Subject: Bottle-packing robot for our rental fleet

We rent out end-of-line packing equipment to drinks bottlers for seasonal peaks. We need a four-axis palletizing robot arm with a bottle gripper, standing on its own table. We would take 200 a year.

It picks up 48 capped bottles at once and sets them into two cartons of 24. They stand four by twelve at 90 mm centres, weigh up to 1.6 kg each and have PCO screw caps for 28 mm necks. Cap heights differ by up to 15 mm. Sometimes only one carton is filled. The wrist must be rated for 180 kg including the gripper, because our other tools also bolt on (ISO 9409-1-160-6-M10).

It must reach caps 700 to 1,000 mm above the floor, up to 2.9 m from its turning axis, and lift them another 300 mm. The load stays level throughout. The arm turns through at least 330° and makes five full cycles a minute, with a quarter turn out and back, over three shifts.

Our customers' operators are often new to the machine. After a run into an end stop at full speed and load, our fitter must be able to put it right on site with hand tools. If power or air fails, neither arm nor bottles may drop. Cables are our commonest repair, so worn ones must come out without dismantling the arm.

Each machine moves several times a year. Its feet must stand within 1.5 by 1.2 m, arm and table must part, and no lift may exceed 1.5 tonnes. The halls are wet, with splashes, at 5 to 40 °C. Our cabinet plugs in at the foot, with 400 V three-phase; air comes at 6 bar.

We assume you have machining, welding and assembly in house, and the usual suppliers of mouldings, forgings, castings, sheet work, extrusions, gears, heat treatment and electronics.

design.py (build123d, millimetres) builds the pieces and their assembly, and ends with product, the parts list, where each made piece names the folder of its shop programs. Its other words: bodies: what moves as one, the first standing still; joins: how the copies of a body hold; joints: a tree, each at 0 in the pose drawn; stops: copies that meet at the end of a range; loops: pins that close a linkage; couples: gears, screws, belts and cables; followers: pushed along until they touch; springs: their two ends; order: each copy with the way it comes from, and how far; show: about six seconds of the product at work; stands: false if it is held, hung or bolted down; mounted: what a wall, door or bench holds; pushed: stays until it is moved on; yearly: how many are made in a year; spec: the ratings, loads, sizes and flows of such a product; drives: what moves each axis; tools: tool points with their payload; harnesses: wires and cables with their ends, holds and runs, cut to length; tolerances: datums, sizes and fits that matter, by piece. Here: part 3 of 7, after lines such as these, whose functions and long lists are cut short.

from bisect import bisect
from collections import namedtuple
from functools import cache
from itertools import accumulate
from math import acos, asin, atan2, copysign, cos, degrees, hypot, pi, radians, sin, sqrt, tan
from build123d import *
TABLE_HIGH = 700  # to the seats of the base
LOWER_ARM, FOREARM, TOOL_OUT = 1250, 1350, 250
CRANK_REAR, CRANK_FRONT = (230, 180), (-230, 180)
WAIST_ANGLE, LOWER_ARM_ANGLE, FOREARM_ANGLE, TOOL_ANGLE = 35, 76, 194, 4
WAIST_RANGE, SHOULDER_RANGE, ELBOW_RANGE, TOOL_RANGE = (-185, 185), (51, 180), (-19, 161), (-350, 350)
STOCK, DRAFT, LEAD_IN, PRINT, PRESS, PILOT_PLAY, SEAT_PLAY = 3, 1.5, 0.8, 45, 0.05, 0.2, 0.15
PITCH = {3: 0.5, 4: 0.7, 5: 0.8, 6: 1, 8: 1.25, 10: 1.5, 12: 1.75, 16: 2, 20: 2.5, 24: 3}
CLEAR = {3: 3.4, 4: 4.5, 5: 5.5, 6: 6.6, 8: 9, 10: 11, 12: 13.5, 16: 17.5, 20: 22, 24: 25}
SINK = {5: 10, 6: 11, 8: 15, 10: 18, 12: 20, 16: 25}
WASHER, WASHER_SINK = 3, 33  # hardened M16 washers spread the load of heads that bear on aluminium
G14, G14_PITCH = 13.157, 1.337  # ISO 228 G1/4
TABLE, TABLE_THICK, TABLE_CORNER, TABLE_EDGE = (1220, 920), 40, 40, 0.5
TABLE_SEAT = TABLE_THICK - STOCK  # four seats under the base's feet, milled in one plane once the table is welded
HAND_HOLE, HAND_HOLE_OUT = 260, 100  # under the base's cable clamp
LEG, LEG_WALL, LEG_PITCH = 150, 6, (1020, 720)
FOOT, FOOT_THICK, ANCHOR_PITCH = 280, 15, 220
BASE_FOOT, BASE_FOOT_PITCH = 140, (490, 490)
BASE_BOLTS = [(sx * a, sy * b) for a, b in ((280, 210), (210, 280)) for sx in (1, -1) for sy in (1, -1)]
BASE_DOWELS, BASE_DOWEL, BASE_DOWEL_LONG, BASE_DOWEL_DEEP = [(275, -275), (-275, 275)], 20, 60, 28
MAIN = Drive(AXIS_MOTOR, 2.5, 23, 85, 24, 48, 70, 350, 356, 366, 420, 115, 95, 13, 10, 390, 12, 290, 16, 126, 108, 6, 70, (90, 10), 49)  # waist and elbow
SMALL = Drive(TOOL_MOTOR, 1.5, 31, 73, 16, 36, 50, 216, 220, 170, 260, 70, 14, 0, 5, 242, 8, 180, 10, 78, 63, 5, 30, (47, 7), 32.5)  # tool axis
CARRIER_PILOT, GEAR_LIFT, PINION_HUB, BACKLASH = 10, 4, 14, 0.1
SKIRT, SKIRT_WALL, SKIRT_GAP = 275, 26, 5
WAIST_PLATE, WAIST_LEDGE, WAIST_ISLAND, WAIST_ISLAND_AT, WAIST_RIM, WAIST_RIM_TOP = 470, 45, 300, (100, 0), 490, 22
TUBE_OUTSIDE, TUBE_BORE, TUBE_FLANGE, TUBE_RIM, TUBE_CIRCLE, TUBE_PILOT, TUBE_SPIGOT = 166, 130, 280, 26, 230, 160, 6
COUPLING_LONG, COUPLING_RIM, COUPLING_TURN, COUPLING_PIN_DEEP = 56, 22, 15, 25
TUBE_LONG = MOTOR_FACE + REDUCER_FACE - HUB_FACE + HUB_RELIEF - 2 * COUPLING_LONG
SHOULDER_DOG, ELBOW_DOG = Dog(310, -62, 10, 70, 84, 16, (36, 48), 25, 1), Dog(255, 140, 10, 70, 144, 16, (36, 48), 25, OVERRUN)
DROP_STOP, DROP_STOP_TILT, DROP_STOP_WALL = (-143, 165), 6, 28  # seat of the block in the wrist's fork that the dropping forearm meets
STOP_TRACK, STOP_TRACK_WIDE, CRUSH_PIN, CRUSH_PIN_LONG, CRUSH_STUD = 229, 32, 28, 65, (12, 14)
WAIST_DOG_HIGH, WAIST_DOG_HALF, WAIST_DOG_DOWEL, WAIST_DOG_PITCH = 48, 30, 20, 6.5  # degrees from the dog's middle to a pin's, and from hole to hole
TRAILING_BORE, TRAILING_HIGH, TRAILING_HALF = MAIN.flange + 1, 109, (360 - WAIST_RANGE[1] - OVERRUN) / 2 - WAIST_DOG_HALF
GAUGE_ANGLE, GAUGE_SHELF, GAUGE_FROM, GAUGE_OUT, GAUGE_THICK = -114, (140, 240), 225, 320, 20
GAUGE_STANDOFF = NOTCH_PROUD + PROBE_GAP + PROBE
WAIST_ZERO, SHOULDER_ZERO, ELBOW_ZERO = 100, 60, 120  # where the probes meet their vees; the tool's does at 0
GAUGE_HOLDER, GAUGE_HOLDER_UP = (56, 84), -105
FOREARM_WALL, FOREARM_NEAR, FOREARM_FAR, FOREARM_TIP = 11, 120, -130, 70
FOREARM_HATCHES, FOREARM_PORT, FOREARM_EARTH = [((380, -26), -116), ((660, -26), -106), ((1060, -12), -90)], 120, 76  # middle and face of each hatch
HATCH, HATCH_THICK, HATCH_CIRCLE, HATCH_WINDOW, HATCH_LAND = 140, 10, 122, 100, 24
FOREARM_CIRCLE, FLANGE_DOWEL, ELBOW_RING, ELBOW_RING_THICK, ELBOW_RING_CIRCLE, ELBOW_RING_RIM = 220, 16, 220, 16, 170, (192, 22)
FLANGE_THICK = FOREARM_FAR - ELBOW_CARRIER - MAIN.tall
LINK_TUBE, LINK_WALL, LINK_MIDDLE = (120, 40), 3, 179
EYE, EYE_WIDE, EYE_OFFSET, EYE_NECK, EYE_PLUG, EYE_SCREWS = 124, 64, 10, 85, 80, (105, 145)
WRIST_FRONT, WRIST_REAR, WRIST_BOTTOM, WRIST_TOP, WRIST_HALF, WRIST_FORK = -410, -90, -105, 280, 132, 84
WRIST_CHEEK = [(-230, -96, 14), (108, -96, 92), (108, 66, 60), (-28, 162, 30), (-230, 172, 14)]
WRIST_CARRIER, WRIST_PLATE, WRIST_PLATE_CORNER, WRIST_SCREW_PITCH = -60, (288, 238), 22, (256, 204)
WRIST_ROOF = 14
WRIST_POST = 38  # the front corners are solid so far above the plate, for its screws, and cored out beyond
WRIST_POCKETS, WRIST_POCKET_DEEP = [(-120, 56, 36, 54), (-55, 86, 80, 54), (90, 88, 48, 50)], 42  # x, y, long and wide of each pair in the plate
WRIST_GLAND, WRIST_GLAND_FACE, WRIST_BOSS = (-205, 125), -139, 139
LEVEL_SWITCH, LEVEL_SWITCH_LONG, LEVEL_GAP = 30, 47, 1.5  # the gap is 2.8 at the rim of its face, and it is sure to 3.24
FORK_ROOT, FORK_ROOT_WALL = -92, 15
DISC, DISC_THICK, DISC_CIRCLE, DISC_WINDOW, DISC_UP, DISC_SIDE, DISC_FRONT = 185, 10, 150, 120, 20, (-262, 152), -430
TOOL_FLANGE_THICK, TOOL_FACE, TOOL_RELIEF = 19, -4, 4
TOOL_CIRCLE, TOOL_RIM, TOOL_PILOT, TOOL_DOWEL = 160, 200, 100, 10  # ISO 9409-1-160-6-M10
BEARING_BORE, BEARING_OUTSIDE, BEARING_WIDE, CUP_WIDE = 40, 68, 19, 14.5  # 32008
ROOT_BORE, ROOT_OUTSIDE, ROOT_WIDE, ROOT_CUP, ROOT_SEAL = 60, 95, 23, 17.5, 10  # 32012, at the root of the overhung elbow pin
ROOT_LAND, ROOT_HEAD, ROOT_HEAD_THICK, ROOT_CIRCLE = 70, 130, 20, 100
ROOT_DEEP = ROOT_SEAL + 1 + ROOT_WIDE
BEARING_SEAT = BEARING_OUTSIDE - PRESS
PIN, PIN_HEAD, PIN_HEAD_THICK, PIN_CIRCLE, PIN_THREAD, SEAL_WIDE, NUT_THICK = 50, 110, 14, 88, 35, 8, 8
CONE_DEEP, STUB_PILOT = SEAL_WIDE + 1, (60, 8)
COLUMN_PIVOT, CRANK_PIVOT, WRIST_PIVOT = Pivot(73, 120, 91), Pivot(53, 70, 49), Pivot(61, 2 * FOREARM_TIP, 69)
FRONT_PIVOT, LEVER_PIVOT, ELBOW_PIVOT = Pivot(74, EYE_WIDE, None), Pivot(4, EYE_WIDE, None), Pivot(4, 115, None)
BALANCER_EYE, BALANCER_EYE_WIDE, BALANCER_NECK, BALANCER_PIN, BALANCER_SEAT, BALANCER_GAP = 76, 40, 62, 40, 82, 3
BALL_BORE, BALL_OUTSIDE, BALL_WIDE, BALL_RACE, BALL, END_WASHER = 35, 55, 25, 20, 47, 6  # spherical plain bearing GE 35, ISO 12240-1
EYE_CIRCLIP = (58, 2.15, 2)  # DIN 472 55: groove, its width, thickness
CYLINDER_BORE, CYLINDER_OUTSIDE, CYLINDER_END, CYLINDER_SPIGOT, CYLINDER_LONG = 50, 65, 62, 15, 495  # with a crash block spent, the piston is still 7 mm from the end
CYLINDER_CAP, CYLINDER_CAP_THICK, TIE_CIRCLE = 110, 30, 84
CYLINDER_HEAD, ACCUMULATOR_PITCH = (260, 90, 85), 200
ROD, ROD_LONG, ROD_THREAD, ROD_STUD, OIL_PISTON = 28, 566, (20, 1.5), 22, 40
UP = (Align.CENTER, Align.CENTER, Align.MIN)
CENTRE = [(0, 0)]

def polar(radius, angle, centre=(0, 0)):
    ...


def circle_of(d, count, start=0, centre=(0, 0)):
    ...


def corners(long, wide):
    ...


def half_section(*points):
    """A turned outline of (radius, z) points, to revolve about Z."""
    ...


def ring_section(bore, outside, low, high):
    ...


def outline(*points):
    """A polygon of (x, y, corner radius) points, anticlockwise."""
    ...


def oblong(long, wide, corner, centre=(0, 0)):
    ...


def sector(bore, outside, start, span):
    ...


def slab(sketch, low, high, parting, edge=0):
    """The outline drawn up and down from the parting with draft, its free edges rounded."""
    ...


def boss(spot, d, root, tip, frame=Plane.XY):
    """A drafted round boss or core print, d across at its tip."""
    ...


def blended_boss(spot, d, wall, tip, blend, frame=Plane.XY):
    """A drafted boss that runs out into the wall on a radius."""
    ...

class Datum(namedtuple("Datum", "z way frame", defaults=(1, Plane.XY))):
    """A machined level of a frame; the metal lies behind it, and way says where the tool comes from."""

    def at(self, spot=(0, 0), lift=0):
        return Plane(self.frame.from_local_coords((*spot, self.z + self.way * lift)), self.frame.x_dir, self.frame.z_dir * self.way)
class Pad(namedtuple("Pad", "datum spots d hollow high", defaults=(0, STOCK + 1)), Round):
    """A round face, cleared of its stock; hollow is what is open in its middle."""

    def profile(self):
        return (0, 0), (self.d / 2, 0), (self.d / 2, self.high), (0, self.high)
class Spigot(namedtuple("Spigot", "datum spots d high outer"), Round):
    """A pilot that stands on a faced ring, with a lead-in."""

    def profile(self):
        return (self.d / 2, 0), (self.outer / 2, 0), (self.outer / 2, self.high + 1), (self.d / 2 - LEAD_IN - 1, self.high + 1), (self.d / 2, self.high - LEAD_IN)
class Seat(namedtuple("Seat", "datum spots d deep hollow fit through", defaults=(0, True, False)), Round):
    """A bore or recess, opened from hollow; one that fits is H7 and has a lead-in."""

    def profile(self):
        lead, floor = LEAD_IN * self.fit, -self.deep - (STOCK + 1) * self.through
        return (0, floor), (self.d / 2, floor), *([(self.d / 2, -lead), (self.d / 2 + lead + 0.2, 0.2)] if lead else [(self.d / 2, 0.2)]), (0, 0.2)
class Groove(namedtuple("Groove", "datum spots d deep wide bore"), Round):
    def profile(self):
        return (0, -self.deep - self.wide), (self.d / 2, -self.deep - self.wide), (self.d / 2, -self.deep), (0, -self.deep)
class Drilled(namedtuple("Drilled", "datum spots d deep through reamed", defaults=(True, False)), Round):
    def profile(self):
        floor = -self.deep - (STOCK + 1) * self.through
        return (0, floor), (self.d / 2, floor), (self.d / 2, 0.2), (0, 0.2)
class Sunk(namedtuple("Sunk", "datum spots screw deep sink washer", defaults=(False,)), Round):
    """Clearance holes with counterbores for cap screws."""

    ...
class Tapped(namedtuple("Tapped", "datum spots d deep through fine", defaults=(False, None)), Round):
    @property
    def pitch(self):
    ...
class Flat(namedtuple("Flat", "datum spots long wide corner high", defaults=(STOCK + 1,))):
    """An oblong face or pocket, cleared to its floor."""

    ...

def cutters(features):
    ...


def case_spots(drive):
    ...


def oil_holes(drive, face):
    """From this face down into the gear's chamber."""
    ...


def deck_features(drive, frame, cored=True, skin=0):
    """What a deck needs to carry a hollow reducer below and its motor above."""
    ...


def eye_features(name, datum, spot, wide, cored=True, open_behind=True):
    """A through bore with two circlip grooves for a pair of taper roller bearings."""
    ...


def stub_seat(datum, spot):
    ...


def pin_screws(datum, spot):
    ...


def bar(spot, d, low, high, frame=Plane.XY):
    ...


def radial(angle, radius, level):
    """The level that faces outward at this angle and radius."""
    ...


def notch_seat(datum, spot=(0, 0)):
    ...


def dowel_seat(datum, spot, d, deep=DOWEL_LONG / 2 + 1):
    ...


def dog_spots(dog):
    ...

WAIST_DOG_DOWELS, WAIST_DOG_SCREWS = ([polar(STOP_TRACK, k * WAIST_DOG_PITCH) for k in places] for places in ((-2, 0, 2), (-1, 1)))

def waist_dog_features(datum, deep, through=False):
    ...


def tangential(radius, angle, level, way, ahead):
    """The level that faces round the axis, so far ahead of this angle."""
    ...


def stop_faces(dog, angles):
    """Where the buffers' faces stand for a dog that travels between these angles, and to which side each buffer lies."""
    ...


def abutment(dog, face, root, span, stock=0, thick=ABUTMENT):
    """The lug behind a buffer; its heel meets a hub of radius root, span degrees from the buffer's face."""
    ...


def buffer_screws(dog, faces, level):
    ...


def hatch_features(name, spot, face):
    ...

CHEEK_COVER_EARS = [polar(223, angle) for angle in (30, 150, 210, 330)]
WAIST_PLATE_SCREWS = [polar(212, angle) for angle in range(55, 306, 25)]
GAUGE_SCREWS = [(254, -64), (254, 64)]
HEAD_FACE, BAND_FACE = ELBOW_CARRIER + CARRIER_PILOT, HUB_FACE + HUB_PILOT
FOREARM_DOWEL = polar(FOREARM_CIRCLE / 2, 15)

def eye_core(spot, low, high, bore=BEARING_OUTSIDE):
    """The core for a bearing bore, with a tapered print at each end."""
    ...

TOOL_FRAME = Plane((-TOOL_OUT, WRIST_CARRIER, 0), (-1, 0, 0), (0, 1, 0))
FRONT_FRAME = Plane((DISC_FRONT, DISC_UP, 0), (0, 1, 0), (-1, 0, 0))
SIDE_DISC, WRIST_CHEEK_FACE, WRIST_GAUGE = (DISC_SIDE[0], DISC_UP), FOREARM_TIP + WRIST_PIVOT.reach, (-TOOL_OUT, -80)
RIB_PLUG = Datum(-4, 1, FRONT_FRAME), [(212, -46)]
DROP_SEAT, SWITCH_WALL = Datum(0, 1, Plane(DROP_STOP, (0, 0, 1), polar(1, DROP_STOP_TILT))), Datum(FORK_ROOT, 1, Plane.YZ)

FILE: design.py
WRIST_CUTS = {
    "side disc face": Pad(Datum(DISC_SIDE[1]), [SIDE_DISC], DISC + 20, DISC_WINDOW - 14),
    "side window": Seat(Datum(DISC_SIDE[1]), [SIDE_DISC], DISC_WINDOW + SEAT_PLAY, 16, DISC_WINDOW - 12),
    "side disc screws": Tapped(Datum(DISC_SIDE[1]), circle_of(DISC_CIRCLE, 8, 0, SIDE_DISC), 6, 14),
    "lever face": Pad(Datum(WRIST_BOSS), [CRANK_FRONT], PIN_HEAD + 12),
    "lever pilot": stub_seat(Datum(WRIST_BOSS), CRANK_FRONT),
    "lever screws": pin_screws(Datum(WRIST_BOSS), CRANK_FRONT),
    "pin face": Pad(Datum(WRIST_CHEEK_FACE), CENTRE, PIN_HEAD + 14),
    "pin bore": Seat(Datum(WRIST_CHEEK_FACE), CENTRE, PIN, WRIST_CHEEK_FACE - WRIST_FORK, through=True),
    "pin screws": pin_screws(Datum(WRIST_CHEEK_FACE), (0, 0)),
    "sleeve face": Pad(Datum(WRIST_GLAND_FACE, -1), CENTRE, PIN_HEAD + 14),
    "sleeve bore": Seat(Datum(WRIST_GLAND_FACE, -1), CENTRE, PIN, -WRIST_GLAND_FACE - WRIST_FORK, through=True),
    **hatch_features("hatch", WRIST_GLAND, WRIST_GLAND_FACE),
    "gauge pad": Pad(Datum(WRIST_GLAND_FACE, -1), [WRIST_GAUGE], 76),
    "gauge screws": Tapped(Datum(WRIST_GLAND_FACE, -1), circle_of(32, 2, 0, WRIST_GAUGE), 6, 18, True),
    "level switch": Tapped(SWITCH_WALL, CENTRE, LEVEL_SWITCH, FORK_ROOT_WALL, True, 1.5),
    "block screw": Tapped(DROP_SEAT, CENTRE, 12, DROP_STOP_WALL, True),
    "plug face": Pad(*RIB_PLUG, 24),
    "plug thread": Tapped(*RIB_PLUG, G14, 12, False, G14_PITCH),
    "front disc face": Pad(Datum(0, 1, FRONT_FRAME), CENTRE, DISC + 20, DISC_WINDOW - 14),
    "front window": Seat(Datum(0, 1, FRONT_FRAME), CENTRE, DISC_WINDOW + SEAT_PLAY, 16, DISC_WINDOW - 12),
    "front disc screws": Tapped(Datum(0, 1, FRONT_FRAME), circle_of(DISC_CIRCLE, 8), 6, 14),
    "rim": Flat(Datum(WRIST_BOTTOM - WRIST_CARRIER, -1, TOOL_FRAME), CENTRE, 340, 284, 25),
    "plate seat": Flat(Datum(SMALL.deck, -1, TOOL_FRAME), CENTRE, *WRIST_PLATE, WRIST_PLATE_CORNER, 7),
    "plate screws": Tapped(Datum(SMALL.deck, -1, TOOL_FRAME), corners(*WRIST_SCREW_PITCH), 10, 24),
}


@cache
def wrist_skin():
    with BuildPart() as skin:
        add(slab(outline((WRIST_FRONT, WRIST_BOTTOM - PRINT, 32), (WRIST_REAR, WRIST_BOTTOM - PRINT, 32), (WRIST_REAR, 170, 40), (-190, WRIST_TOP, 40), (WRIST_FRONT, WRIST_TOP, 31)), -WRIST_HALF, WRIST_HALF, 0, 26))
        add(slab(outline(*WRIST_CHEEK), -WRIST_HALF + 5, WRIST_HALF - 5, 0, 9))
        add(slab(oblong(60, 230, 9, (DISC_FRONT + 32, 137)), -68, 68, 0, 6))
        add([blended_boss(SIDE_DISC, DISC + 8, WRIST_HALF, DISC_SIDE[1] + STOCK, 16), blended_boss((0, 0), DISC + 8, DISC_FRONT - WRIST_FRONT - STOCK, STOCK, 10, FRONT_FRAME),
             blended_boss(CRANK_FRONT, PIN_HEAD + 4, WRIST_HALF, WRIST_BOSS + STOCK, 6), blended_boss((0, 0), PIN_HEAD + 4, WRIST_HALF - 5, WRIST_CHEEK_FACE + STOCK, 3)])
        add([boss((0, 0), PIN_HEAD - 14, -100, WRIST_GLAND_FACE - STOCK), boss(WRIST_GLAND, HATCH, -100, WRIST_GLAND_FACE - STOCK),
             slab(oblong(GAUGE_HOLDER[0] + 4, 36, 8, WRIST_GAUGE), WRIST_GLAND_FACE - STOCK, -100, -100)])
    return skin.part


def along_drop_seat(up, deep=0):
    return polar(up, 90 + DROP_STOP_TILT, polar(-deep, DROP_STOP_TILT, DROP_STOP))


@cache
def wrist_core():
    rim = WRIST_BOTTOM - STOCK - WRIST_CARRIER
    with BuildPart() as core:
        extrude(TOOL_FRAME * outline(*[(sx * x, sy * y, 16) for sx, sy in ((1, 1), (-1, 1), (-1, -1), (1, -1)) for x, y in ((143, 68), (93, 118))[::sx * sy]]), amount=WRIST_TOP - WRIST_CARRIER)
        extrude(TOOL_FRAME.offset(SMALL.deck + WRIST_POST) * outline((0, -118, 0), (143, -118, 16), (143, 118, 16), (0, 118, 0)), amount=WRIST_TOP)
        extrude(outline((WRIST_FRONT, -100, 0), (WRIST_REAR - 10, -100, 0), (WRIST_REAR - 10, 10, 0), (*along_drop_seat(-35, DROP_STOP_WALL), 30), (*along_drop_seat(78, DROP_STOP_WALL), 20), (-198, WRIST_TOP - WRIST_ROOF, 24), (WRIST_FRONT + 10, WRIST_TOP - WRIST_ROOF, 24)), amount=WRIST_HALF, both=True, mode=Mode.INTERSECT)
        extrude(Plane.YZ * oblong(500, 236, 12, (WRIST_TOP - WRIST_ROOF - 250, 0)), amount=WRIST_FRONT, mode=Mode.INTERSECT)  # keeps the wall even round the roof's edges
        add(bar(CRANK_FRONT, PIN_HEAD, 110, WRIST_HALF), mode=Mode.SUBTRACT)
        extrude(TOOL_FRAME.offset(rim) * oblong(WRIST_PLATE[0] + 4, WRIST_PLATE[1] + 4, WRIST_PLATE_CORNER + 2), amount=SMALL.deck - 6 - rim)
        revolve(TOOL_FRAME * half_section((0, rim - 90), (225, rim - 70), (225, rim), (0, rim)), Axis(TOOL_FRAME.origin, TOOL_FRAME.z_dir))
        add([boss(SIDE_DISC, DISC_WINDOW - 11, 90, DISC_SIDE[1] + PRINT), boss(WRIST_GLAND, HATCH_WINDOW - 2, -90, WRIST_GLAND_FACE - PRINT)])
        revolve(FRONT_FRAME * half_section((0, -60), (DISC_WINDOW / 2 - 4, -60), (DISC_WINDOW / 2 - 4, STOCK), (DISC / 2 + 4, STOCK), (DISC / 2 + 4, PRINT), (0, PRINT + 8)), Axis(FRONT_FRAME.origin, FRONT_FRAME.z_dir))
    return core.part


def wrist_fork_core():
    """The fork's root leans forward, and clears the forearm to 11 degrees past plumb."""
    with BuildPart() as core:
        add(slab(oblong(400, 500, 12, (-40, 80)), -WRIST_FORK, WRIST_FORK, 0))
        extrude(outline((FORK_ROOT, -200, 0), (200, -200, 0), (200, 360, 0), (*along_drop_seat(200), 0), (*along_drop_seat(-32), 40), (FORK_ROOT, 32, 20)), amount=WRIST_HALF, both=True, mode=Mode.INTERSECT)
        add(eye_core((0, 0), WRIST_GLAND_FACE, WRIST_CHEEK_FACE, PIN))
    return core.part


def make_wrist_housing():
    with BuildPart() as housing:
        add(wrist_skin())
        add([wrist_core(), wrist_fork_core()], mode=Mode.SUBTRACT)
        add(cutters(WRIST_CUTS), mode=Mode.SUBTRACT)
    return housing.part


# ================================================================ table
def on_table(spots):
    return [polar(hypot(x, y), degrees(atan2(y, x)) - WAIST_ANGLE) for x, y in spots]


LEG_LONG = TABLE_HIGH - TABLE_SEAT - FOOT_THICK
TABLE_CUTS = {
    "seats": Flat(Datum(TABLE_SEAT, 1, Plane((0, 0), polar(1, -WAIST_ANGLE))), corners(*BASE_FOOT_PITCH), BASE_FOOT + 10, BASE_FOOT + 10, 12),
    "base bolts": Tapped(Datum(TABLE_SEAT), on_table(BASE_BOLTS), 24, TABLE_SEAT, True),
    "base dowels": Drilled(Datum(TABLE_SEAT), on_table(BASE_DOWELS), BASE_DOWEL, BASE_DOWEL_DEEP, False, True),
}


def make_table_top():
    with BuildPart() as top:
        extrude(oblong(*TABLE, TABLE_CORNER), amount=TABLE_THICK)
        with Locations(*on_table([(HAND_HOLE_OUT, 0)])):
            Hole(HAND_HOLE / 2)
        chamfer(top.edges().filter_by(Plane.XY), TABLE_EDGE)
        add(cutters(TABLE_CUTS), mode=Mode.SUBTRACT)
    return top.part


def make_table_leg():
    with BuildPart() as leg:
        with BuildSketch():
            RectangleRounded(LEG, LEG, 2 * LEG_WALL)
            RectangleRounded(LEG - 2 * LEG_WALL, LEG - 2 * LEG_WALL, LEG_WALL, mode=Mode.SUBTRACT)
        extrude(amount=LEG_LONG)
    return leg.part


def make_table_foot():
    with BuildPart() as foot:
        extrude(oblong(FOOT, FOOT, 20), amount=FOOT_THICK)
        with GridLocations(ANCHOR_PITCH, ANCHOR_PITCH, 2, 2):
            Hole(CLEAR[20] / 2)
        Hole(10)  # vents the leg
    return foot.part


# ================================================================ shoulder drive line and stops
TUBE_CUTS = {
    "reducer end screws": Drilled(Datum(TUBE_LONG), circle_of(TUBE_CIRCLE, 12, COUPLING_TURN), CLEAR[16], TUBE_RIM),
    "driver holes": Drilled(Datum(0, -1), circle_of(TUBE_CIRCLE, 12, COUPLING_TURN), SINK[16], TUBE_RIM),
    "hub end screws": Tapped(Datum(0, -1), circle_of(TUBE_CIRCLE, 12), 16, TUBE_RIM, True),
}
TUBE_RECESS = [(TUBE_PILOT / 2 + LEAD_IN, 0), (TUBE_PILOT / 2, LEAD_IN), (TUBE_PILOT / 2, TUBE_SPIGOT + 2)]
TUBE_COLLAR = 196


def torque_tube_blank(stock):
    """Half of the spool, mirrored; stock lies on what is turned."""
    rim = TUBE_FLANGE / 2 + stock
    with BuildPart() as tube:
        revolve(Plane.XZ * outline((TUBE_BORE / 2, -stock, 0), (rim, -stock, 0), (rim, TUBE_RIM + stock, 0),
                                   (TUBE_COLLAR / 2, TUBE_RIM + stock, 0), (TUBE_OUTSIDE / 2, TUBE_RIM + 40, 30), (TUBE_OUTSIDE / 2, TUBE_LONG / 2, 0), (TUBE_BORE / 2, TUBE_LONG / 2, 0)), Axis.Z)
        revolve(half_section((TUBE_BORE / 2, TUBE_RIM), (TUBE_COLLAR / 2, TUBE_RIM), (TUBE_COLLAR / 2, TUBE_RIM + STOCK), (TUBE_OUTSIDE / 2, TUBE_RIM + 40)), Axis.Z)
        mirror(about=Plane.XY.offset(TUBE_LONG / 2))
    return tube.part


def make_torque_tube():
    with BuildPart() as tube:
        add(torque_tube_blank(0))
        for face, way in ((0, 1), (TUBE_LONG, -1)):
            revolve(half_section(*[(radius, face + way * z) for radius, z in ((0, 0), *TUBE_RECESS, (0, TUBE_RECESS[-1][1]))]), Axis.Z, mode=Mode.SUBTRACT)
        add(cutters(TUBE_CUTS), mode=Mode.SUBTRACT)
    return tube.part


def stud_outline(d, pitch, long, shoulder, way=1):
    """From the tip of a threaded end, with its chamfer and relief, to the shoulder."""
    root, tip = d / 2 - 0.8 * pitch, shoulder + way * long
    return [(root, tip), (d / 2, tip - way * 0.8 * pitch), (d / 2, shoulder + way * relief(pitch)), (root, shoulder + way * relief(pitch)), (root, shoulder)]


def relief(pitch):
    return 3 if pitch < 1.6 else 2 * pitch


def dog_cuts(dog):
    return {"screws": Sunk(Datum(dog.high), dog_spots(dog), dog.screw, dog.high, dog.screw + 1), "dowel": dowel_seat(Datum(0, -1), (dog.radius, 0), dog.dowel)}


def dog_outline(dog):
    """A wedge whose striking faces point at the joint's axis, so that they meet a buffer flat."""
    inner, outer, slope = dog.radius - dog.thick / 2, dog.radius + dog.thick / 2, tan(radians(dog.half))
    return outline((inner, -inner * slope, 2), (outer, -outer * slope, 2), (outer, outer * slope, 2), (inner, inner * slope, 2))


def dog_block(dog, cuts):
    with BuildPart() as block:
        extrude(dog_outline(dog), amount=dog.high)
        add(cutters(cuts), mode=Mode.SUBTRACT)
    return block.part


FLANGE_MIDDLE, ELBOW_GAUGE, ELBOW_DOG_BACK = FOREARM_FAR - FLANGE_THICK / 2 - HEAD_FACE, MAIN.flange / 2 + GAUGE_STANDOFF, ELBOW_DOG.radius + ELBOW_DOG.thick / 2
ELBOW_DOG_CUTS = {
    **dog_cuts(ELBOW_DOG),
    "gauge well": Seat(radial(0, ELBOW_DOG_BACK, FLANGE_MIDDLE), CENTRE, 21, ELBOW_DOG_BACK - ELBOW_GAUGE, fit=False),
    "gauge thread": Tapped(radial(0, ELBOW_GAUGE, FLANGE_MIDDLE), CENTRE, 8, ELBOW_DOG.thick + ELBOW_GAUGE - ELBOW_DOG_BACK, True),
}


def make_stop_dog():
    return dog_block(SHOULDER_DOG, dog_cuts(SHOULDER_DOG))


def make_elbow_dog():
    return dog_block(ELBOW_DOG, ELBOW_DOG_CUTS)


WAIST_DOG_CUTS = {
    "screws": Sunk(Datum(WAIST_DOG_HIGH), WAIST_DOG_SCREWS, 12, WAIST_DOG_HIGH, 17),
    "dowels": Drilled(Datum(WAIST_DOG_HIGH), WAIST_DOG_DOWELS, WAIST_DOG_DOWEL, WAIST_DOG_HIGH, reamed=True),
    **{f"pin thread {k}": Tapped(tangential(STOP_TRACK, way * WAIST_DOG_HALF, WAIST_DOG_HIGH / 2, way, -CRUSH_PIN_LONG / 2), CENTRE, CRUSH_STUD[0], CRUSH_STUD[1] + 3) for k, way in enumerate((1, -1), 1)},
}


def stop_arc(half, bore=2 * STOP_TRACK - STOP_TRACK_WIDE):
    """An arc of the track whose ends stand square to the crush pins at so many degrees either side."""
    with BuildSketch() as sketch:
        add(sector(bore, 2 * STOP_TRACK + STOP_TRACK_WIDE, -half, 2 * half))
        with PolarLocations(STOP_TRACK, 2, -half, 4 * half):
            Rectangle(2 * STOP_TRACK_WIDE, CRUSH_PIN_LONG, mode=Mode.SUBTRACT)
        fillet(sketch.vertices(), 1)
    return sketch.sketch


def make_waist_dog():
    with BuildPart() as dog:
        extrude(stop_arc(WAIST_DOG_HALF), amount=WAIST_DOG_HIGH)
        add(cutters(WAIST_DOG_CUTS), mode=Mode.SUBTRACT)
    return dog.part


def make_trailing_buffer():
    """A rigid arc in grease between the reducer and the skirt; a crush pin of the column's dog pushes it round until it meets one of the base's."""
    with BuildPart() as stop:
        extrude(stop_arc(TRAILING_HALF, TRAILING_BORE), amount=TRAILING_HIGH)
    return stop.part


def make_crush_pin():
    """Soft enough to be upset by a runaway arm, but not by the 50 kN of the drive's peak torque."""
    d, long = CRUSH_STUD
    with BuildPart() as pin:
        revolve(half_section((0, -long), *stud_outline(d, PITCH[d], long, 0, -1), *rim_outline(CRUSH_PIN, CRUSH_PIN_LONG, 1), (0, CRUSH_PIN_LONG)), Axis.Z)
    return pin.part


CHEEK_COVER, CHEEK_COVER_THICK, COLLAR = 424, 5, 256
COLLAR_SCREWS = [polar(TUBE_CIRCLE / 2, angle) for angle in range(10, 180, 20)]
CHEEK_COVER_CUTS = {"collar screws": Tapped(Datum(CHEEK_COVER_THICK), COLLAR_SCREWS, 5, CHEEK_COVER_THICK, True)}


def half_ring(outside, ears, holes, screw):
    """Two of them close round the torque tube."""
    with BuildPart() as ring:
        with BuildSketch():
            Circle(outside / 2)
            Circle(TUBE_OUTSIDE / 2 + 3, mode=Mode.SUBTRACT)
            for spot in ears:
                SlotCenterPoint(Vector(spot) * 0.9, spot, 20)
            split(bisect_by=Plane.ZX.offset(0.3))
        extrude(amount=CHEEK_COVER_THICK)
        with Locations(*holes):
            Hole(CLEAR[screw] / 2)
    return ring.part


def make_cheek_cover():
    with BuildPart() as cover:
        add(half_ring(CHEEK_COVER, CHEEK_COVER_EARS[:2], CHEEK_COVER_EARS[:2], 5))
        add(cutters(CHEEK_COVER_CUTS), mode=Mode.SUBTRACT)
    return cover.part


def make_tube_collar():
    return half_ring(COLLAR, (), COLLAR_SCREWS, 5)


GAUGE_CUTS = {
    "screws": Sunk(Datum(0, -1), GAUGE_SCREWS, 8, GAUGE_THICK, 9),
    "cartridge": Tapped(Datum(0, -1), [(GAUGE_OUT, 0)], 16, GAUGE_THICK, True),
}


def make_gauge_shelf():
    with BuildPart() as shelf:
        extrude(outline(*[(GAUGE_FROM + x, y * GAUGE_SHELF[1] / 2, radius) for x, y, radius in ((0, 1, 12), (0, -1, 12), (GAUGE_SHELF[0], -1, 90), (GAUGE_SHELF[0], 1, 90))]), amount=GAUGE_THICK)
        Hole(SKIRT - SKIRT_WALL)
        add(cutters(GAUGE_CUTS), mode=Mode.SUBTRACT)
    return shelf.part


TOOL_NOTCH = (TOOL_RELIEF + TOOL_FLANGE_THICK) / 2

HOLDER_CUTS = {
    "screws": Drilled(Datum(0, -1), WRIST_CUTS["gauge screws"].spots, CLEAR[6], GAUGE_THICK),
    "cartridge": Tapped(Datum(0, -1), [(-TOOL_OUT, WRIST_CARRIER - SMALL.tall - TOOL_FLANGE_THICK + TOOL_NOTCH)], 8, GAUGE_THICK, True),
}


def make_gauge_holder():
    with BuildPart() as holder:
        extrude(oblong(*GAUGE_HOLDER, 12, (-TOOL_OUT, GAUGE_HOLDER_UP)), amount=GAUGE_THICK)
        add(cutters(HOLDER_CUTS), mode=Mode.SUBTRACT)
    return holder.part


# ================================================================ gear stages
def gear_outline(module, teeth):
    """Involute teeth at 20 degrees, the first on +X."""
    pitch = module * teeth / 2
    base, tip, root = pitch * cos(radians(20)), pitch + module, pitch - 1.25 * module
    involute = lambda radius: tan(acos(min(base / radius, 1))) - acos(min(base / radius, 1))
    half = lambda radius: degrees((pi * module / 2 - BACKLASH) / 2 / pitch + involute(pitch) - involute(radius))
    radii = [max(base, root + 0.1) + (tip - max(base, root + 0.1)) * k / 2 for k in range(3)]
    with BuildLine() as tooth:
        for side in (-1, 1):
            Line(polar(root, side * half(root)), polar(radii[0], side * half(radii[0])))
            ThreePointArc(*[polar(radius, side * half(radius)) for radius in radii])
        ThreePointArc(*[polar(tip, side * half(tip)) for side in (-1, 0, 1)])
        Line(polar(root, half(root)), polar(root, 360 / teeth - half(root)))
    return Face(Wire([edge.rotate(Axis.Z, 360 * k / teeth) for k in range(teeth) for edge in tooth.wire().order_edges()]))


def key_top(motor):
    """DIN 6885 key, from the shaft's axis."""
    return motor.shaft / 2 + {6: 2.5, 8: 3, 14: 3.5}[motor.key]


def pinion_cuts(drive):
    return {"set screw": Tapped(Datum(drive.hub / 2, 1, Plane.YZ), [(0, drive.wide + PINION_HUB / 2)], 6, drive.hub / 2 - key_top(drive.motor), True)}


def pinion(drive):
    top, bore = drive.wide + PINION_HUB, drive.motor.shaft / 2
    with BuildPart() as part:
        extrude(gear_outline(drive.module, drive.pinion), amount=drive.wide, dir=(0, 0, 1))
        Cylinder(drive.hub / 2, top, align=UP)
        revolve(half_section((0, 0), (bore, 0), (bore, top - LEAD_IN), (bore + LEAD_IN, top), (0, top)), Axis.Z, mode=Mode.SUBTRACT)
        Box(key_top(drive.motor) + 0.3, drive.motor.key, top, align=(Align.MIN, Align.CENTER, Align.MIN), mode=Mode.SUBTRACT)
        add(cutters(pinion_cuts(drive)), mode=Mode.SUBTRACT)
    return part.part


def gear_cuts(drive):
    return {"screws": Sunk(Datum(drive.wide), circle_of(drive.gear_circle, 8), drive.gear_screw, drive.wide, drive.gear_screw + 1)}


GEAR_PILOT = 3


def centre_gear(drive):
    bore, pilot = drive.seal[0] / 2, drive.input / 2
    with BuildPart() as part:
        extrude(gear_outline(drive.module, drive.gear), amount=drive.wide, dir=(0, 0, 1))
        revolve(half_section((0, 0), (pilot + LEAD_IN, 0), (pilot, LEAD_IN), (pilot, GEAR_PILOT), (bore, GEAR_PILOT), (bore, drive.wide - LEAD_IN), (bore + LEAD_IN, drive.wide), (0, drive.wide)), Axis.Z, mode=Mode.SUBTRACT)
        add(cutters(gear_cuts(drive)), mode=Mode.SUBTRACT)
    return part.part


def make_main_pinion():
    return pinion(MAIN)


def make_tool_pinion():
    return pinion(SMALL)


def make_main_gear():
    return centre_gear(MAIN)


def make_tool_gear():
    return centre_gear(SMALL)


def sleeve_section(bore, outside, long, lead=LEAD_IN):
    a, b = bore / 2, outside / 2
    return half_section((a + lead, 0), (b - lead, 0), (b, lead), (b, long - lead), (b - lead, long), (a + lead, long), (a, long - lead), (a, lead))


CABLE_TUBE_BORE, CABLE_TUBE_LONG, CABLE_TUBE_COLLAR = MAIN.tube - 8, MAIN.deck + MAIN.tall + MAIN.spigot, (78, 3)
CABLE_TUBE_LANDS = [(MAIN.tube - 0.05, -CABLE_TUBE_LONG, -39), (MAIN.tube + 0.09, -37, 0)]  # for the seals, and pressed into the deck: across, from, to
CABLE_TUBE_BAND = (GEAR_LIFT + MAIN.wide - MAIN.deck, 24)  # middle and width of the band that is hardened for the lip of the gear's seal


def cable_tube_side(stock=0):
    (seal, foot, step), (seat, start, _) = [(d / 2 + stock, low, high) for d, low, high in CABLE_TUBE_LANDS]
    return [(seal - 1.5 - stock, foot), (seal, foot + 3 * (1.5 + stock)), (seal, step), (seat, start), (seat, 0), (CABLE_TUBE_COLLAR[0] / 2, 0)]


def make_cable_tube():
    bore, (collar, top) = CABLE_TUBE_BORE / 2, CABLE_TUBE_COLLAR
    with BuildPart() as tube:
        revolve(half_section(*cable_tube_side(), (collar / 2, top), (bore + 1.5, top), (bore, top - 1.5), (bore, 1.5 - CABLE_TUBE_LONG), (bore + 1.5, -CABLE_TUBE_LONG)), Axis.Z)
    return tube.part


BUSH_BORE, BUSH_LIP, BUSH_LONG, BUSH_SEAT = 54, 6, 15, CABLE_TUBE_BORE + 0.1
BUSH_SIDE = [(BUSH_SEAT / 2 - LEAD_IN, -BUSH_LONG), (BUSH_SEAT / 2, LEAD_IN - BUSH_LONG), (BUSH_SEAT / 2, 0), (MAIN.tube / 2 - 1, 0), (MAIN.tube / 2 - 1, BUSH_LIP)]


def make_cable_bush():
    """A rounded mouth for each end of the steel tube."""
    with BuildPart() as bush:
        revolve(Plane.XZ * outline((BUSH_BORE / 2, -BUSH_LONG, 0), *[(*corner, 0) for corner in BUSH_SIDE], (BUSH_BORE / 2, BUSH_LIP, BUSH_LIP)), Axis.Z)
    return bush.part


# ================================================================ forearm fittings
ELBOW_STOPS = stop_faces(ELBOW_DOG, [ELBOW_DOG.angle - end for end in ELBOW_RANGE])
FLANGE_BORE, FLANGE_SPIGOT = 90, 6
FLANGE_CUTS = {
    "reducer pilot": Seat(Datum(-FLANGE_THICK, -1), CENTRE, MAIN.body + SEAT_PLAY, MAIN.spigot + 1),
    "cable way": Seat(Datum(MAIN.spigot + 1 - FLANGE_THICK, -1), CENTRE, FLANGE_BORE, FLANGE_THICK + FLANGE_SPIGOT - MAIN.spigot - 1, fit=False, through=True),
    "forearm screws": Sunk(Datum(MAIN.spigot + 1 - FLANGE_THICK, -1), circle_of(FOREARM_CIRCLE, 12), 16, FLANGE_THICK - MAIN.spigot - 1, 6 + WASHER, True),
    "reducer screws": Tapped(Datum(-FLANGE_THICK, -1), case_spots(MAIN), MAIN.case_screw, 22),
    "dowel": Drilled(Datum(0), [FOREARM_DOWEL], FLANGE_DOWEL, FLANGE_THICK - MAIN.spigot - 1, reamed=True),
    **buffer_screws(ELBOW_DOG, ELBOW_STOPS, -FLANGE_THICK / 2),
    "notch seat": notch_seat(radial(ELBOW_DOG.angle - ELBOW_ZERO, MAIN.flange / 2, -FLANGE_THICK / 2)),
    "forearm spigot": Spigot(Datum(0), CENTRE, FOREARM_PORT - PILOT_PLAY, FLANGE_SPIGOT, 660),
}


def forearm_flange_outline():
    with BuildSketch() as sketch:
        Circle(MAIN.flange / 2)
        add([abutment(ELBOW_DOG, face, MAIN.flange / 2, 65) for face in ELBOW_STOPS])
        fillet([v for v in sketch.vertices() if abs(hypot(v.X, v.Y) - MAIN.flange / 2) < 0.1 and abs(v.Y) > 1], 14)
    return sketch.sketch


def make_forearm_flange():
    with BuildPart() as flange:
        extrude(Pos(0, 0, -FLANGE_THICK) * forearm_flange_outline(), amount=FLANGE_THICK + FLANGE_SPIGOT)
        add(cutters(FLANGE_CUTS), mode=Mode.SUBTRACT)
    return flange.part


RING_CUTS = {
    "screws": Sunk(Datum(ELBOW_RING_THICK), circle_of(ELBOW_RING_CIRCLE, 12), 8, ELBOW_RING_THICK, 6),
    "pin pilot": stub_seat(Datum(ELBOW_RING_THICK), (0, 0)),
    "pin screws": Tapped(Datum(ELBOW_RING_THICK), circle_of(ROOT_CIRCLE, 8), 10, ELBOW_RING_THICK + 6, True),
}
RING_RECESS = [(ELBOW_RING_RIM[0] / 2 + 1, ELBOW_RING_RIM[1]), (ELBOW_RING_RIM[0] / 2, ELBOW_RING_RIM[1] - 1), (ELBOW_RING_RIM[0] / 2, ELBOW_RING_THICK)]


def spigot_outline(d, long):
    """A slip-fit pilot under z = 0."""
    return [(d / 2 - 0.03 - LEAD_IN, -long), (d / 2 - 0.03, LEAD_IN - long), (d / 2 - 0.03, 0)]


def rim_outline(d, thick, edge):
    return [(d / 2, 0), (d / 2, thick - edge), (d / 2 - edge, thick)]


def make_elbow_ring():
    with BuildPart() as ring:
        revolve(half_section((0, -6), *spigot_outline(FOREARM_PORT, 6), *rim_outline(ELBOW_RING, ELBOW_RING_RIM[1], 3), *RING_RECESS, (0, ELBOW_RING_THICK)), Axis.Z)
        add(cutters(RING_CUTS), mode=Mode.SUBTRACT)
    return ring.part


# ================================================================ pivot pins
HEAD_CUTS = {"screws": Sunk(Datum(PIN_HEAD_THICK), circle_of(PIN_CIRCLE, 4, 45), 8, PIN_HEAD_THICK, 8)}
STUB_CUTS = {"screws": Sunk(Datum(0, -1), circle_of(PIN_CIRCLE, 4, 45), 8, PIN_HEAD_THICK, 8)}
PIN_STUD, CAP_HOLLOW, CAP_SPIGOT, CAP_ROOF = 14, 58, 5, 7
STUB_BACK = [(radius, PIN_HEAD_THICK - z) for radius, z in spigot_outline(*STUB_PILOT)[::-1]]


def nut_deep(pivot):
    """From the pin's head to the face of its nut."""
    return pivot.reach + pivot.eye + (-CONE_DEEP if pivot.tail is None else pivot.tail + 1)


def pin_outline(pivot):
    """From the thread's shoulder to the head: bearing journal, then the land for the seal and the prong."""
    end, step, land = 1 - nut_deep(pivot), -pivot.reach - CONE_DEEP, PIN / 2 - 0.015
    return [(BEARING_BORE / 2 - 1, end), (BEARING_BORE / 2, end + 1), (BEARING_BORE / 2, step), (land - LEAD_IN, step), (land, step + LEAD_IN), (land, 0)]


def pivot_pin(pivot, cuts, back=()):
    shoulder, head = 1 - nut_deep(pivot), [*rim_outline(PIN_HEAD, PIN_HEAD_THICK, 2), *back]
    with BuildPart() as pin:
        revolve(half_section((0, shoulder - PIN_STUD), *stud_outline(PIN_THREAD, 1.5, PIN_STUD, shoulder, -1), *pin_outline(pivot), *head, (0, head[-1][1])), Axis.Z)
        add(cutters(cuts), mode=Mode.SUBTRACT)
    return pin.part


def make_column_pin():
    return pivot_pin(COLUMN_PIVOT, HEAD_CUTS)


def make_crank_pin():
    return pivot_pin(CRANK_PIVOT, HEAD_CUTS)


def make_wrist_pin():
    return pivot_pin(WRIST_PIVOT, HEAD_CUTS)


def make_front_pin():
    return pivot_pin(FRONT_PIVOT, HEAD_CUTS)


def make_lever_pin():
    return pivot_pin(LEVER_PIVOT, STUB_CUTS, STUB_BACK)


ROOT_CUTS = {"screws": Sunk(Datum(0, -1), circle_of(ROOT_CIRCLE, 8), 10, ROOT_HEAD_THICK, 10)}
ROOT_BACK = [*rim_outline(ROOT_HEAD, ROOT_HEAD_THICK, 2), *[(radius, ROOT_HEAD_THICK - z) for radius, z in spigot_outline(*STUB_PILOT)[::-1]]]


def elbow_pin_outline():
    """A stub axle: the small journal, a taper, the large journal and the seal's land."""
    step, heel, land = ROOT_WIDE - ROOT_DEEP - ELBOW_PIVOT.reach, -ROOT_DEEP - ELBOW_PIVOT.reach - 2, ROOT_LAND / 2 - 0.015
    return [*pin_outline(ELBOW_PIVOT)[:2], (BEARING_BORE / 2, heel - 40), (ROOT_BORE / 2, heel), (ROOT_BORE / 2, step), (land - LEAD_IN, step), (land, step + LEAD_IN), (land, 0)]


def make_elbow_pin():
    shoulder = 1 - nut_deep(ELBOW_PIVOT)
    with BuildPart() as pin:
        revolve(half_section((0, shoulder - PIN_STUD), *stud_outline(PIN_THREAD, 1.5, PIN_STUD, shoulder, -1), *elbow_pin_outline(), *ROOT_BACK, (0, ROOT_BACK[-1][1])), Axis.Z)
        add(cutters(ROOT_CUTS), mode=Mode.SUBTRACT)
    return pin.part


def sleeve_size(pivot):
    return BEARING_BORE + 0.04, PIN - 0.03, CONE_DEEP + pivot.tail + 1


def pivot_sleeve(pivot):
    with BuildPart() as sleeve:
        revolve(sleeve_section(*sleeve_size(pivot)), Axis.Z)
    return sleeve.part


def make_column_sleeve():
    return pivot_sleeve(COLUMN_PIVOT)


def make_crank_sleeve():
    return pivot_sleeve(CRANK_PIVOT)


def make_wrist_sleeve():
    return pivot_sleeve(WRIST_PIVOT)


def make_pivot_cap():
    with BuildPart() as cap:
        revolve(half_section((0, CAP_ROOF), (CAP_HOLLOW / 2, CAP_ROOF), (CAP_HOLLOW / 2, -CAP_SPIGOT), *spigot_outline(BEARING_SEAT, CAP_SPIGOT), *rim_outline(PIN_HEAD, PIN_HEAD_THICK, 2), (0, PIN_HEAD_THICK)), Axis.Z)
        add(cutters(HEAD_CUTS), mode=Mode.SUBTRACT)
    return cap.part


# ================================================================ upper link
LINK_LONG = FOREARM - 2 * EYE_NECK
LINK_SCREWS = [(x, 0) for end in EYE_SCREWS for x in (end - EYE_NECK, LINK_LONG - end + EYE_NECK)]
LINK_CUTS = {"screws": Drilled(Datum(-LINK_TUBE[1] / 2, -1), LINK_SCREWS, CLEAR[8], LINK_WALL)}
PLUG_SIZE = [side - 2 * LINK_WALL - 0.2 for side in LINK_TUBE]  # 0.1 of bond line
EYE_MIDDLE = EYE_WIDE / 2 - EYE_OFFSET
EYE_CUTS = {
    **eye_features("eye", Datum(EYE_WIDE), (0, 0), EYE_WIDE, False),
    "cap screws": pin_screws(Datum(EYE_WIDE), (0, 0)),
    "tube screws": Tapped(Datum(EYE_MIDDLE + PLUG_SIZE[1] / 2), [(x, 0) for x in EYE_SCREWS], 8, PLUG_SIZE[1], True),
}


def make_link_tube():
    with BuildPart() as tube:
        with BuildSketch(Plane.YZ):
            Rectangle(*LINK_TUBE)
            Rectangle(LINK_TUBE[0] - 2 * LINK_WALL, LINK_TUBE[1] - 2 * LINK_WALL, mode=Mode.SUBTRACT)
        extrude(amount=LINK_LONG)
        add(cutters(LINK_CUTS), mode=Mode.SUBTRACT)
    return tube.part


def link_eye_outline():
    with BuildSketch() as sketch:
        Circle(EYE / 2)
        Rectangle(EYE_NECK + EYE_PLUG, PLUG_SIZE[0], align=(Align.MIN, Align.CENTER))
        fillet([v for v in sketch.vertices() if 0 < v.X < EYE_NECK], 30)
        chamfer(sketch.vertices().group_by(Axis.X)[-1], 3)
    return sketch.sketch


def make_link_eye():
    with BuildPart() as eye:
        extrude(link_eye_outline(), amount=EYE_WIDE)
        with Locations(*[(EYE_NECK, 0, EYE_MIDDLE + way * (PLUG_SIZE[1] + EYE_WIDE) / 2) for way in (1, -1)]):
            Box(EYE_PLUG, EYE, EYE_WIDE, align=(Align.MIN, Align.CENTER, Align.CENTER), mode=Mode.SUBTRACT)
        add(cutters(EYE_CUTS), mode=Mode.SUBTRACT)
    return eye.part


# ================================================================ waist plate
WAIST_PLATE_CUTS = {
    "motor island": Spigot(Datum(WAIST_LEDGE), [WAIST_ISLAND_AT], WAIST_ISLAND, MAIN.deck - WAIST_LEDGE, WAIST_PLATE + 2 * WAIST_ISLAND_AT[0] + 6),
    **deck_features(MAIN, Plane.XY, False),
    "oil plugs": oil_holes(MAIN, Datum(WAIST_LEDGE)),  # they lie beside the island
    "column spigot": Spigot(Datum(WAIST_RIM_TOP), CENTRE, WAIST_PLATE - PILOT_PLAY, MAIN.deck - WAIST_RIM_TOP, WAIST_RIM + 56),
    "column screws": Sunk(Datum(-CARRIER_PILOT, -1), WAIST_PLATE_SCREWS, 16, CARRIER_PILOT + WAIST_LEDGE, 20 + WASHER, True),
    **waist_dog_features(Datum(-CARRIER_PILOT, -1), 27),
}


def waist_plate_outline():
    return Circle(WAIST_RIM / 2, mode=Mode.PRIVATE)


def make_waist_plate():
    with BuildPart() as plate:
        with BuildSketch(Plane.XY.offset(-CARRIER_PILOT)):
            add(waist_plate_outline())
        extrude(amount=CARRIER_PILOT + MAIN.deck)
        add(cutters(WAIST_PLATE_CUTS), mode=Mode.SUBTRACT)
    return plate.part


# ================================================================ wrist plate, tool flange and discs
WRIST_PLATE_CUTS = {
    **deck_features(SMALL, Plane.XY, False),
    "union screws": Tapped(Datum(SMALL.deck), circle_of(46, 2, 90), 5, 13),
    "switch pocket": Flat(Datum(SMALL.deck - 13), [(-WRIST_PLATE[0] / 2 + 14, 0)], 56, 46, 12, 14),
    **{f"lightening pockets {k}": Flat(Datum(SMALL.deck - WRIST_POCKET_DEEP), [(x, y), (x, -y)], long, wide, 12, WRIST_POCKET_DEEP + 1) for k, (x, y, long, wide) in enumerate(WRIST_POCKETS, 1)},
    "corner screws": Sunk(Datum(-CARRIER_PILOT, -1), corners(*WRIST_SCREW_PITCH), 10, CARRIER_PILOT + SMALL.deck, 20),
}


def wrist_plate_outline():
    return oblong(WRIST_PLATE[0] - 0.2, WRIST_PLATE[1] - 0.2, WRIST_PLATE_CORNER)


def make_wrist_plate():
    with BuildPart() as plate:
        extrude(Pos(0, 0, -CARRIER_PILOT) * wrist_plate_outline(), amount=CARRIER_PILOT + SMALL.deck)
        add(cutters(WRIST_PLATE_CUTS), mode=Mode.SUBTRACT)
    return plate.part


UNION_SHAFT, UNION_KEY, TOOL_SEAT = 26, (6, 15), SMALL.body + 0.1
TOOL_FLOOR = TOOL_FLANGE_THICK - SMALL.spigot - 1
TOOL_RECESS = [(TOOL_PILOT / 2 + LEAD_IN, TOOL_FACE), (TOOL_PILOT / 2, TOOL_FACE + LEAD_IN), (TOOL_PILOT / 2, TOOL_RELIEF)]
TOOL_SPIGOT = [(radius, z + TOOL_RELIEF) for radius, z in spigot_outline(TOOL_RIM, TOOL_RELIEF - TOOL_FACE)]
TOOL_FLANGE_CUTS = {
    "reducer screws": Tapped(Datum(TOOL_RELIEF, -1), case_spots(SMALL), SMALL.case_screw, TOOL_FLANGE_THICK - TOOL_RELIEF, True),
    "tool screws": Tapped(Datum(TOOL_FACE, -1), circle_of(TOOL_CIRCLE, 6, 30), 10, TOOL_FLOOR - TOOL_FACE, True),
    "dowel": Drilled(Datum(TOOL_FACE, -1), [(TOOL_CIRCLE / 2, 0)], TOOL_DOWEL, TOOL_FLOOR - TOOL_FACE, reamed=True),
    "notch seat": notch_seat(radial(90, SMALL.flange / 2, TOOL_NOTCH)),
}


def make_tool_flange():
    top, floor, pilot, rim = TOOL_FLANGE_THICK, TOOL_FLOOR, TOOL_SEAT / 2, SMALL.flange / 2
    with BuildPart() as flange:
        revolve(half_section((UNION_SHAFT / 2, TOOL_RELIEF), *TOOL_RECESS[::-1], *TOOL_SPIGOT, (rim, TOOL_RELIEF), *rim_outline(2 * rim, top, 1)[1:], (pilot + LEAD_IN, top), (pilot, top - LEAD_IN), (pilot, floor), (UNION_SHAFT / 2, floor)), Axis.Z)
        Box(UNION_KEY[1], UNION_KEY[0], 2 * top, align=(Align.MIN, Align.CENTER, Align.CENTER), mode=Mode.SUBTRACT)
        add(cutters(TOOL_FLANGE_CUTS), mode=Mode.SUBTRACT)
    return flange.part


DISC_CUTS = {"screws": Sunk(Datum(DISC_THICK), circle_of(DISC_CIRCLE, 8), 6, DISC_THICK, 6)}
DISC_DISH, DISC_SPIGOT = [(44, DISC_THICK), (38, DISC_THICK - 6), (38, -6)], 12


def make_wrist_disc():
    with BuildPart() as disc:
        revolve(half_section((0, -DISC_SPIGOT), *spigot_outline(DISC_WINDOW, DISC_SPIGOT), *rim_outline(DISC, DISC_THICK, 1.5), *DISC_DISH, (0, DISC_DISH[-1][1])), Axis.Z)
        add(cutters(DISC_CUTS), mode=Mode.SUBTRACT)
    return disc.part


# ================================================================ balancer
RACE_DEEP = (BALANCER_EYE_WIDE - BALL_RACE) / 2


def rod_socket(datum, spot=(0, 0)):
    return Tapped(datum, [spot], ROD_THREAD[0], ROD_STUD + 3, fine=ROD_THREAD[1])


BALANCER_EYE_CUTS = {
    "pin way": Seat(Datum(BALANCER_EYE_WIDE), CENTRE, BALL + 2, BALANCER_EYE_WIDE, fit=False, through=True),
    "bearing seat": Seat(Datum(BALANCER_EYE_WIDE), CENTRE, BALL_OUTSIDE - 0.03, RACE_DEEP + BALL_RACE, BALL),
    "circlip": Groove(Datum(BALANCER_EYE_WIDE), CENTRE, EYE_CIRCLIP[0], RACE_DEEP - EYE_CIRCLIP[1], EYE_CIRCLIP[1], BALL_OUTSIDE),
    "stud": rod_socket(Datum(BALANCER_NECK, 1, Plane.YZ), (0, BALANCER_EYE_WIDE / 2)),
}


def balancer_eye_outline():
    half = BALANCER_EYE / 2
    return outline((-half, -half, half - 1), (26, -half, 30), (BALANCER_NECK, -20, 3), (BALANCER_NECK, 20, 3), (26, half, 30), (-half, half, half - 1))


def make_balancer_eye():
    with BuildPart() as eye:
        extrude(balancer_eye_outline(), amount=BALANCER_EYE_WIDE)
        add(cutters(BALANCER_EYE_CUTS), mode=Mode.SUBTRACT)
    return eye.part


BALL_SHOULDER = BALANCER_GAP + (BALANCER_EYE_WIDE - BALL_WIDE) / 2
BALANCER_JOURNAL, BALANCER_ROOT, BALANCER_COLLAR = BALL_SHOULDER + BALL_WIDE - 0.5, 2 - BALANCER_SEAT, (54, 2)
BALANCER_PIN_CUTS = {"end screw": Tapped(Datum(BALANCER_JOURNAL), CENTRE, 12, 24), "root screw": Tapped(Datum(BALANCER_ROOT, -1), CENTRE, 12, 25)}
BALANCER_PIN_SEAT = [(BALANCER_PIN / 2 - 1, BALANCER_ROOT), (BALANCER_PIN / 2 - 0.015, BALANCER_ROOT + 1), (BALANCER_PIN / 2 - 0.015, 0)]
BALANCER_PIN_NECK = [(BALANCER_COLLAR[0] / 2, BALANCER_COLLAR[1]), (BALANCER_PIN / 2, BALANCER_COLLAR[1]), (BALANCER_PIN / 2, BALL_SHOULDER)]
BALANCER_PIN_JOURNAL = [(BALL_BORE / 2 - 0.015, BALL_SHOULDER), (BALL_BORE / 2 - 0.015, BALANCER_JOURNAL - 1), (BALL_BORE / 2 - 1, BALANCER_JOURNAL)]


def make_balancer_pin():
    with BuildPart() as pin:
        revolve(half_section((0, BALANCER_ROOT), *BALANCER_PIN_SEAT, (BALANCER_COLLAR[0] / 2, 0), *BALANCER_PIN_NECK, *BALANCER_PIN_JOURNAL, (0, BALANCER_JOURNAL)), Axis.Z)
        add(cutters(BALANCER_PIN_CUTS), mode=Mode.SUBTRACT)
    return pin.part


BREATHER = radial(-90, CYLINDER_CAP / 2, 8)
CYLINDER_CAP_CUTS = {
    "tie rods": Tapped(Datum(CYLINDER_CAP_THICK), circle_of(TIE_CIRCLE, 4, 45), 10, CYLINDER_CAP_THICK, True),
    "air hole": Drilled(Datum(CYLINDER_CAP_THICK - CYLINDER_SPIGOT), [(0, -22)], 4, 7, False),
    "air way": Drilled(BREATHER, CENTRE, 4.2, 37, False),
    "breather": Tapped(BREATHER, CENTRE, 5, 7),
}


def make_cylinder_cap():
    top, seat = CYLINDER_CAP_THICK, CYLINDER_END / 2
    with BuildPart() as cap:
        revolve(half_section((0, -ROD_STUD), *stud_outline(*ROD_THREAD, ROD_STUD, 0, -1), *rim_outline(CYLINDER_CAP, top, 1), (seat + LEAD_IN, top), (seat, top - LEAD_IN), (seat, top - CYLINDER_SPIGOT), (0, top - CYLINDER_SPIGOT)), Axis.Z)
        add(cutters(CYLINDER_CAP_CUTS), mode=Mode.SUBTRACT)
    return cap.part


CYLINDER_GROOVE, BACKUP_RING = (CYLINDER_END - 3.2, 5, 4), 1.3  # for an O-ring of 2 mm cord and its back-up ring: root, from the end, wide
CYLINDER_TIP = [(CYLINDER_END / 2 - 0.03 - LEAD_IN, 0), (CYLINDER_END / 2 - 0.03, LEAD_IN), (CYLINDER_END / 2 - 0.03, CYLINDER_SPIGOT + 1), (CYLINDER_OUTSIDE / 2, CYLINDER_SPIGOT + 1)]


def make_cylinder_tube():
    root, start, wide = CYLINDER_GROOVE
    with BuildPart() as tube:
        revolve(half_section((CYLINDER_BORE / 2, 0), *CYLINDER_TIP, (CYLINDER_OUTSIDE / 2, CYLINDER_LONG / 2), (CYLINDER_BORE / 2, CYLINDER_LONG / 2)), Axis.Z)
        revolve(ring_section(root, CYLINDER_OUTSIDE, start, start + wide), Axis.Z, mode=Mode.SUBTRACT)
        mirror(about=Plane.XY.offset(CYLINDER_LONG / 2))
    return tube.part


GALLERY, GALLERY_DEEP, ROD_SEAL, ROD_GUIDE = 25, 35, (38, 7), 25  # the guide runs in the oil and shuts the seal's groove
ROD_LAND = GALLERY_DEEP + ROD_GUIDE + ROD_SEAL[1]
BURST_PORT = Datum(CYLINDER_HEAD[1] / 2, 1, Plane.ZX), [(GALLERY, 65)]
SWITCH_PORT = Datum(CYLINDER_HEAD[1] / 2, 1, Plane.XZ), [(65, GALLERY)]  # on the outer face, away from the column
HEAD_ENDS = [Datum(way * CYLINDER_HEAD[0] / 2, way, Plane.YZ) for way in (1, -1)]
ACCUMULATORS = [(way * ACCUMULATOR_PITCH / 2, 0) for way in (1, -1)]
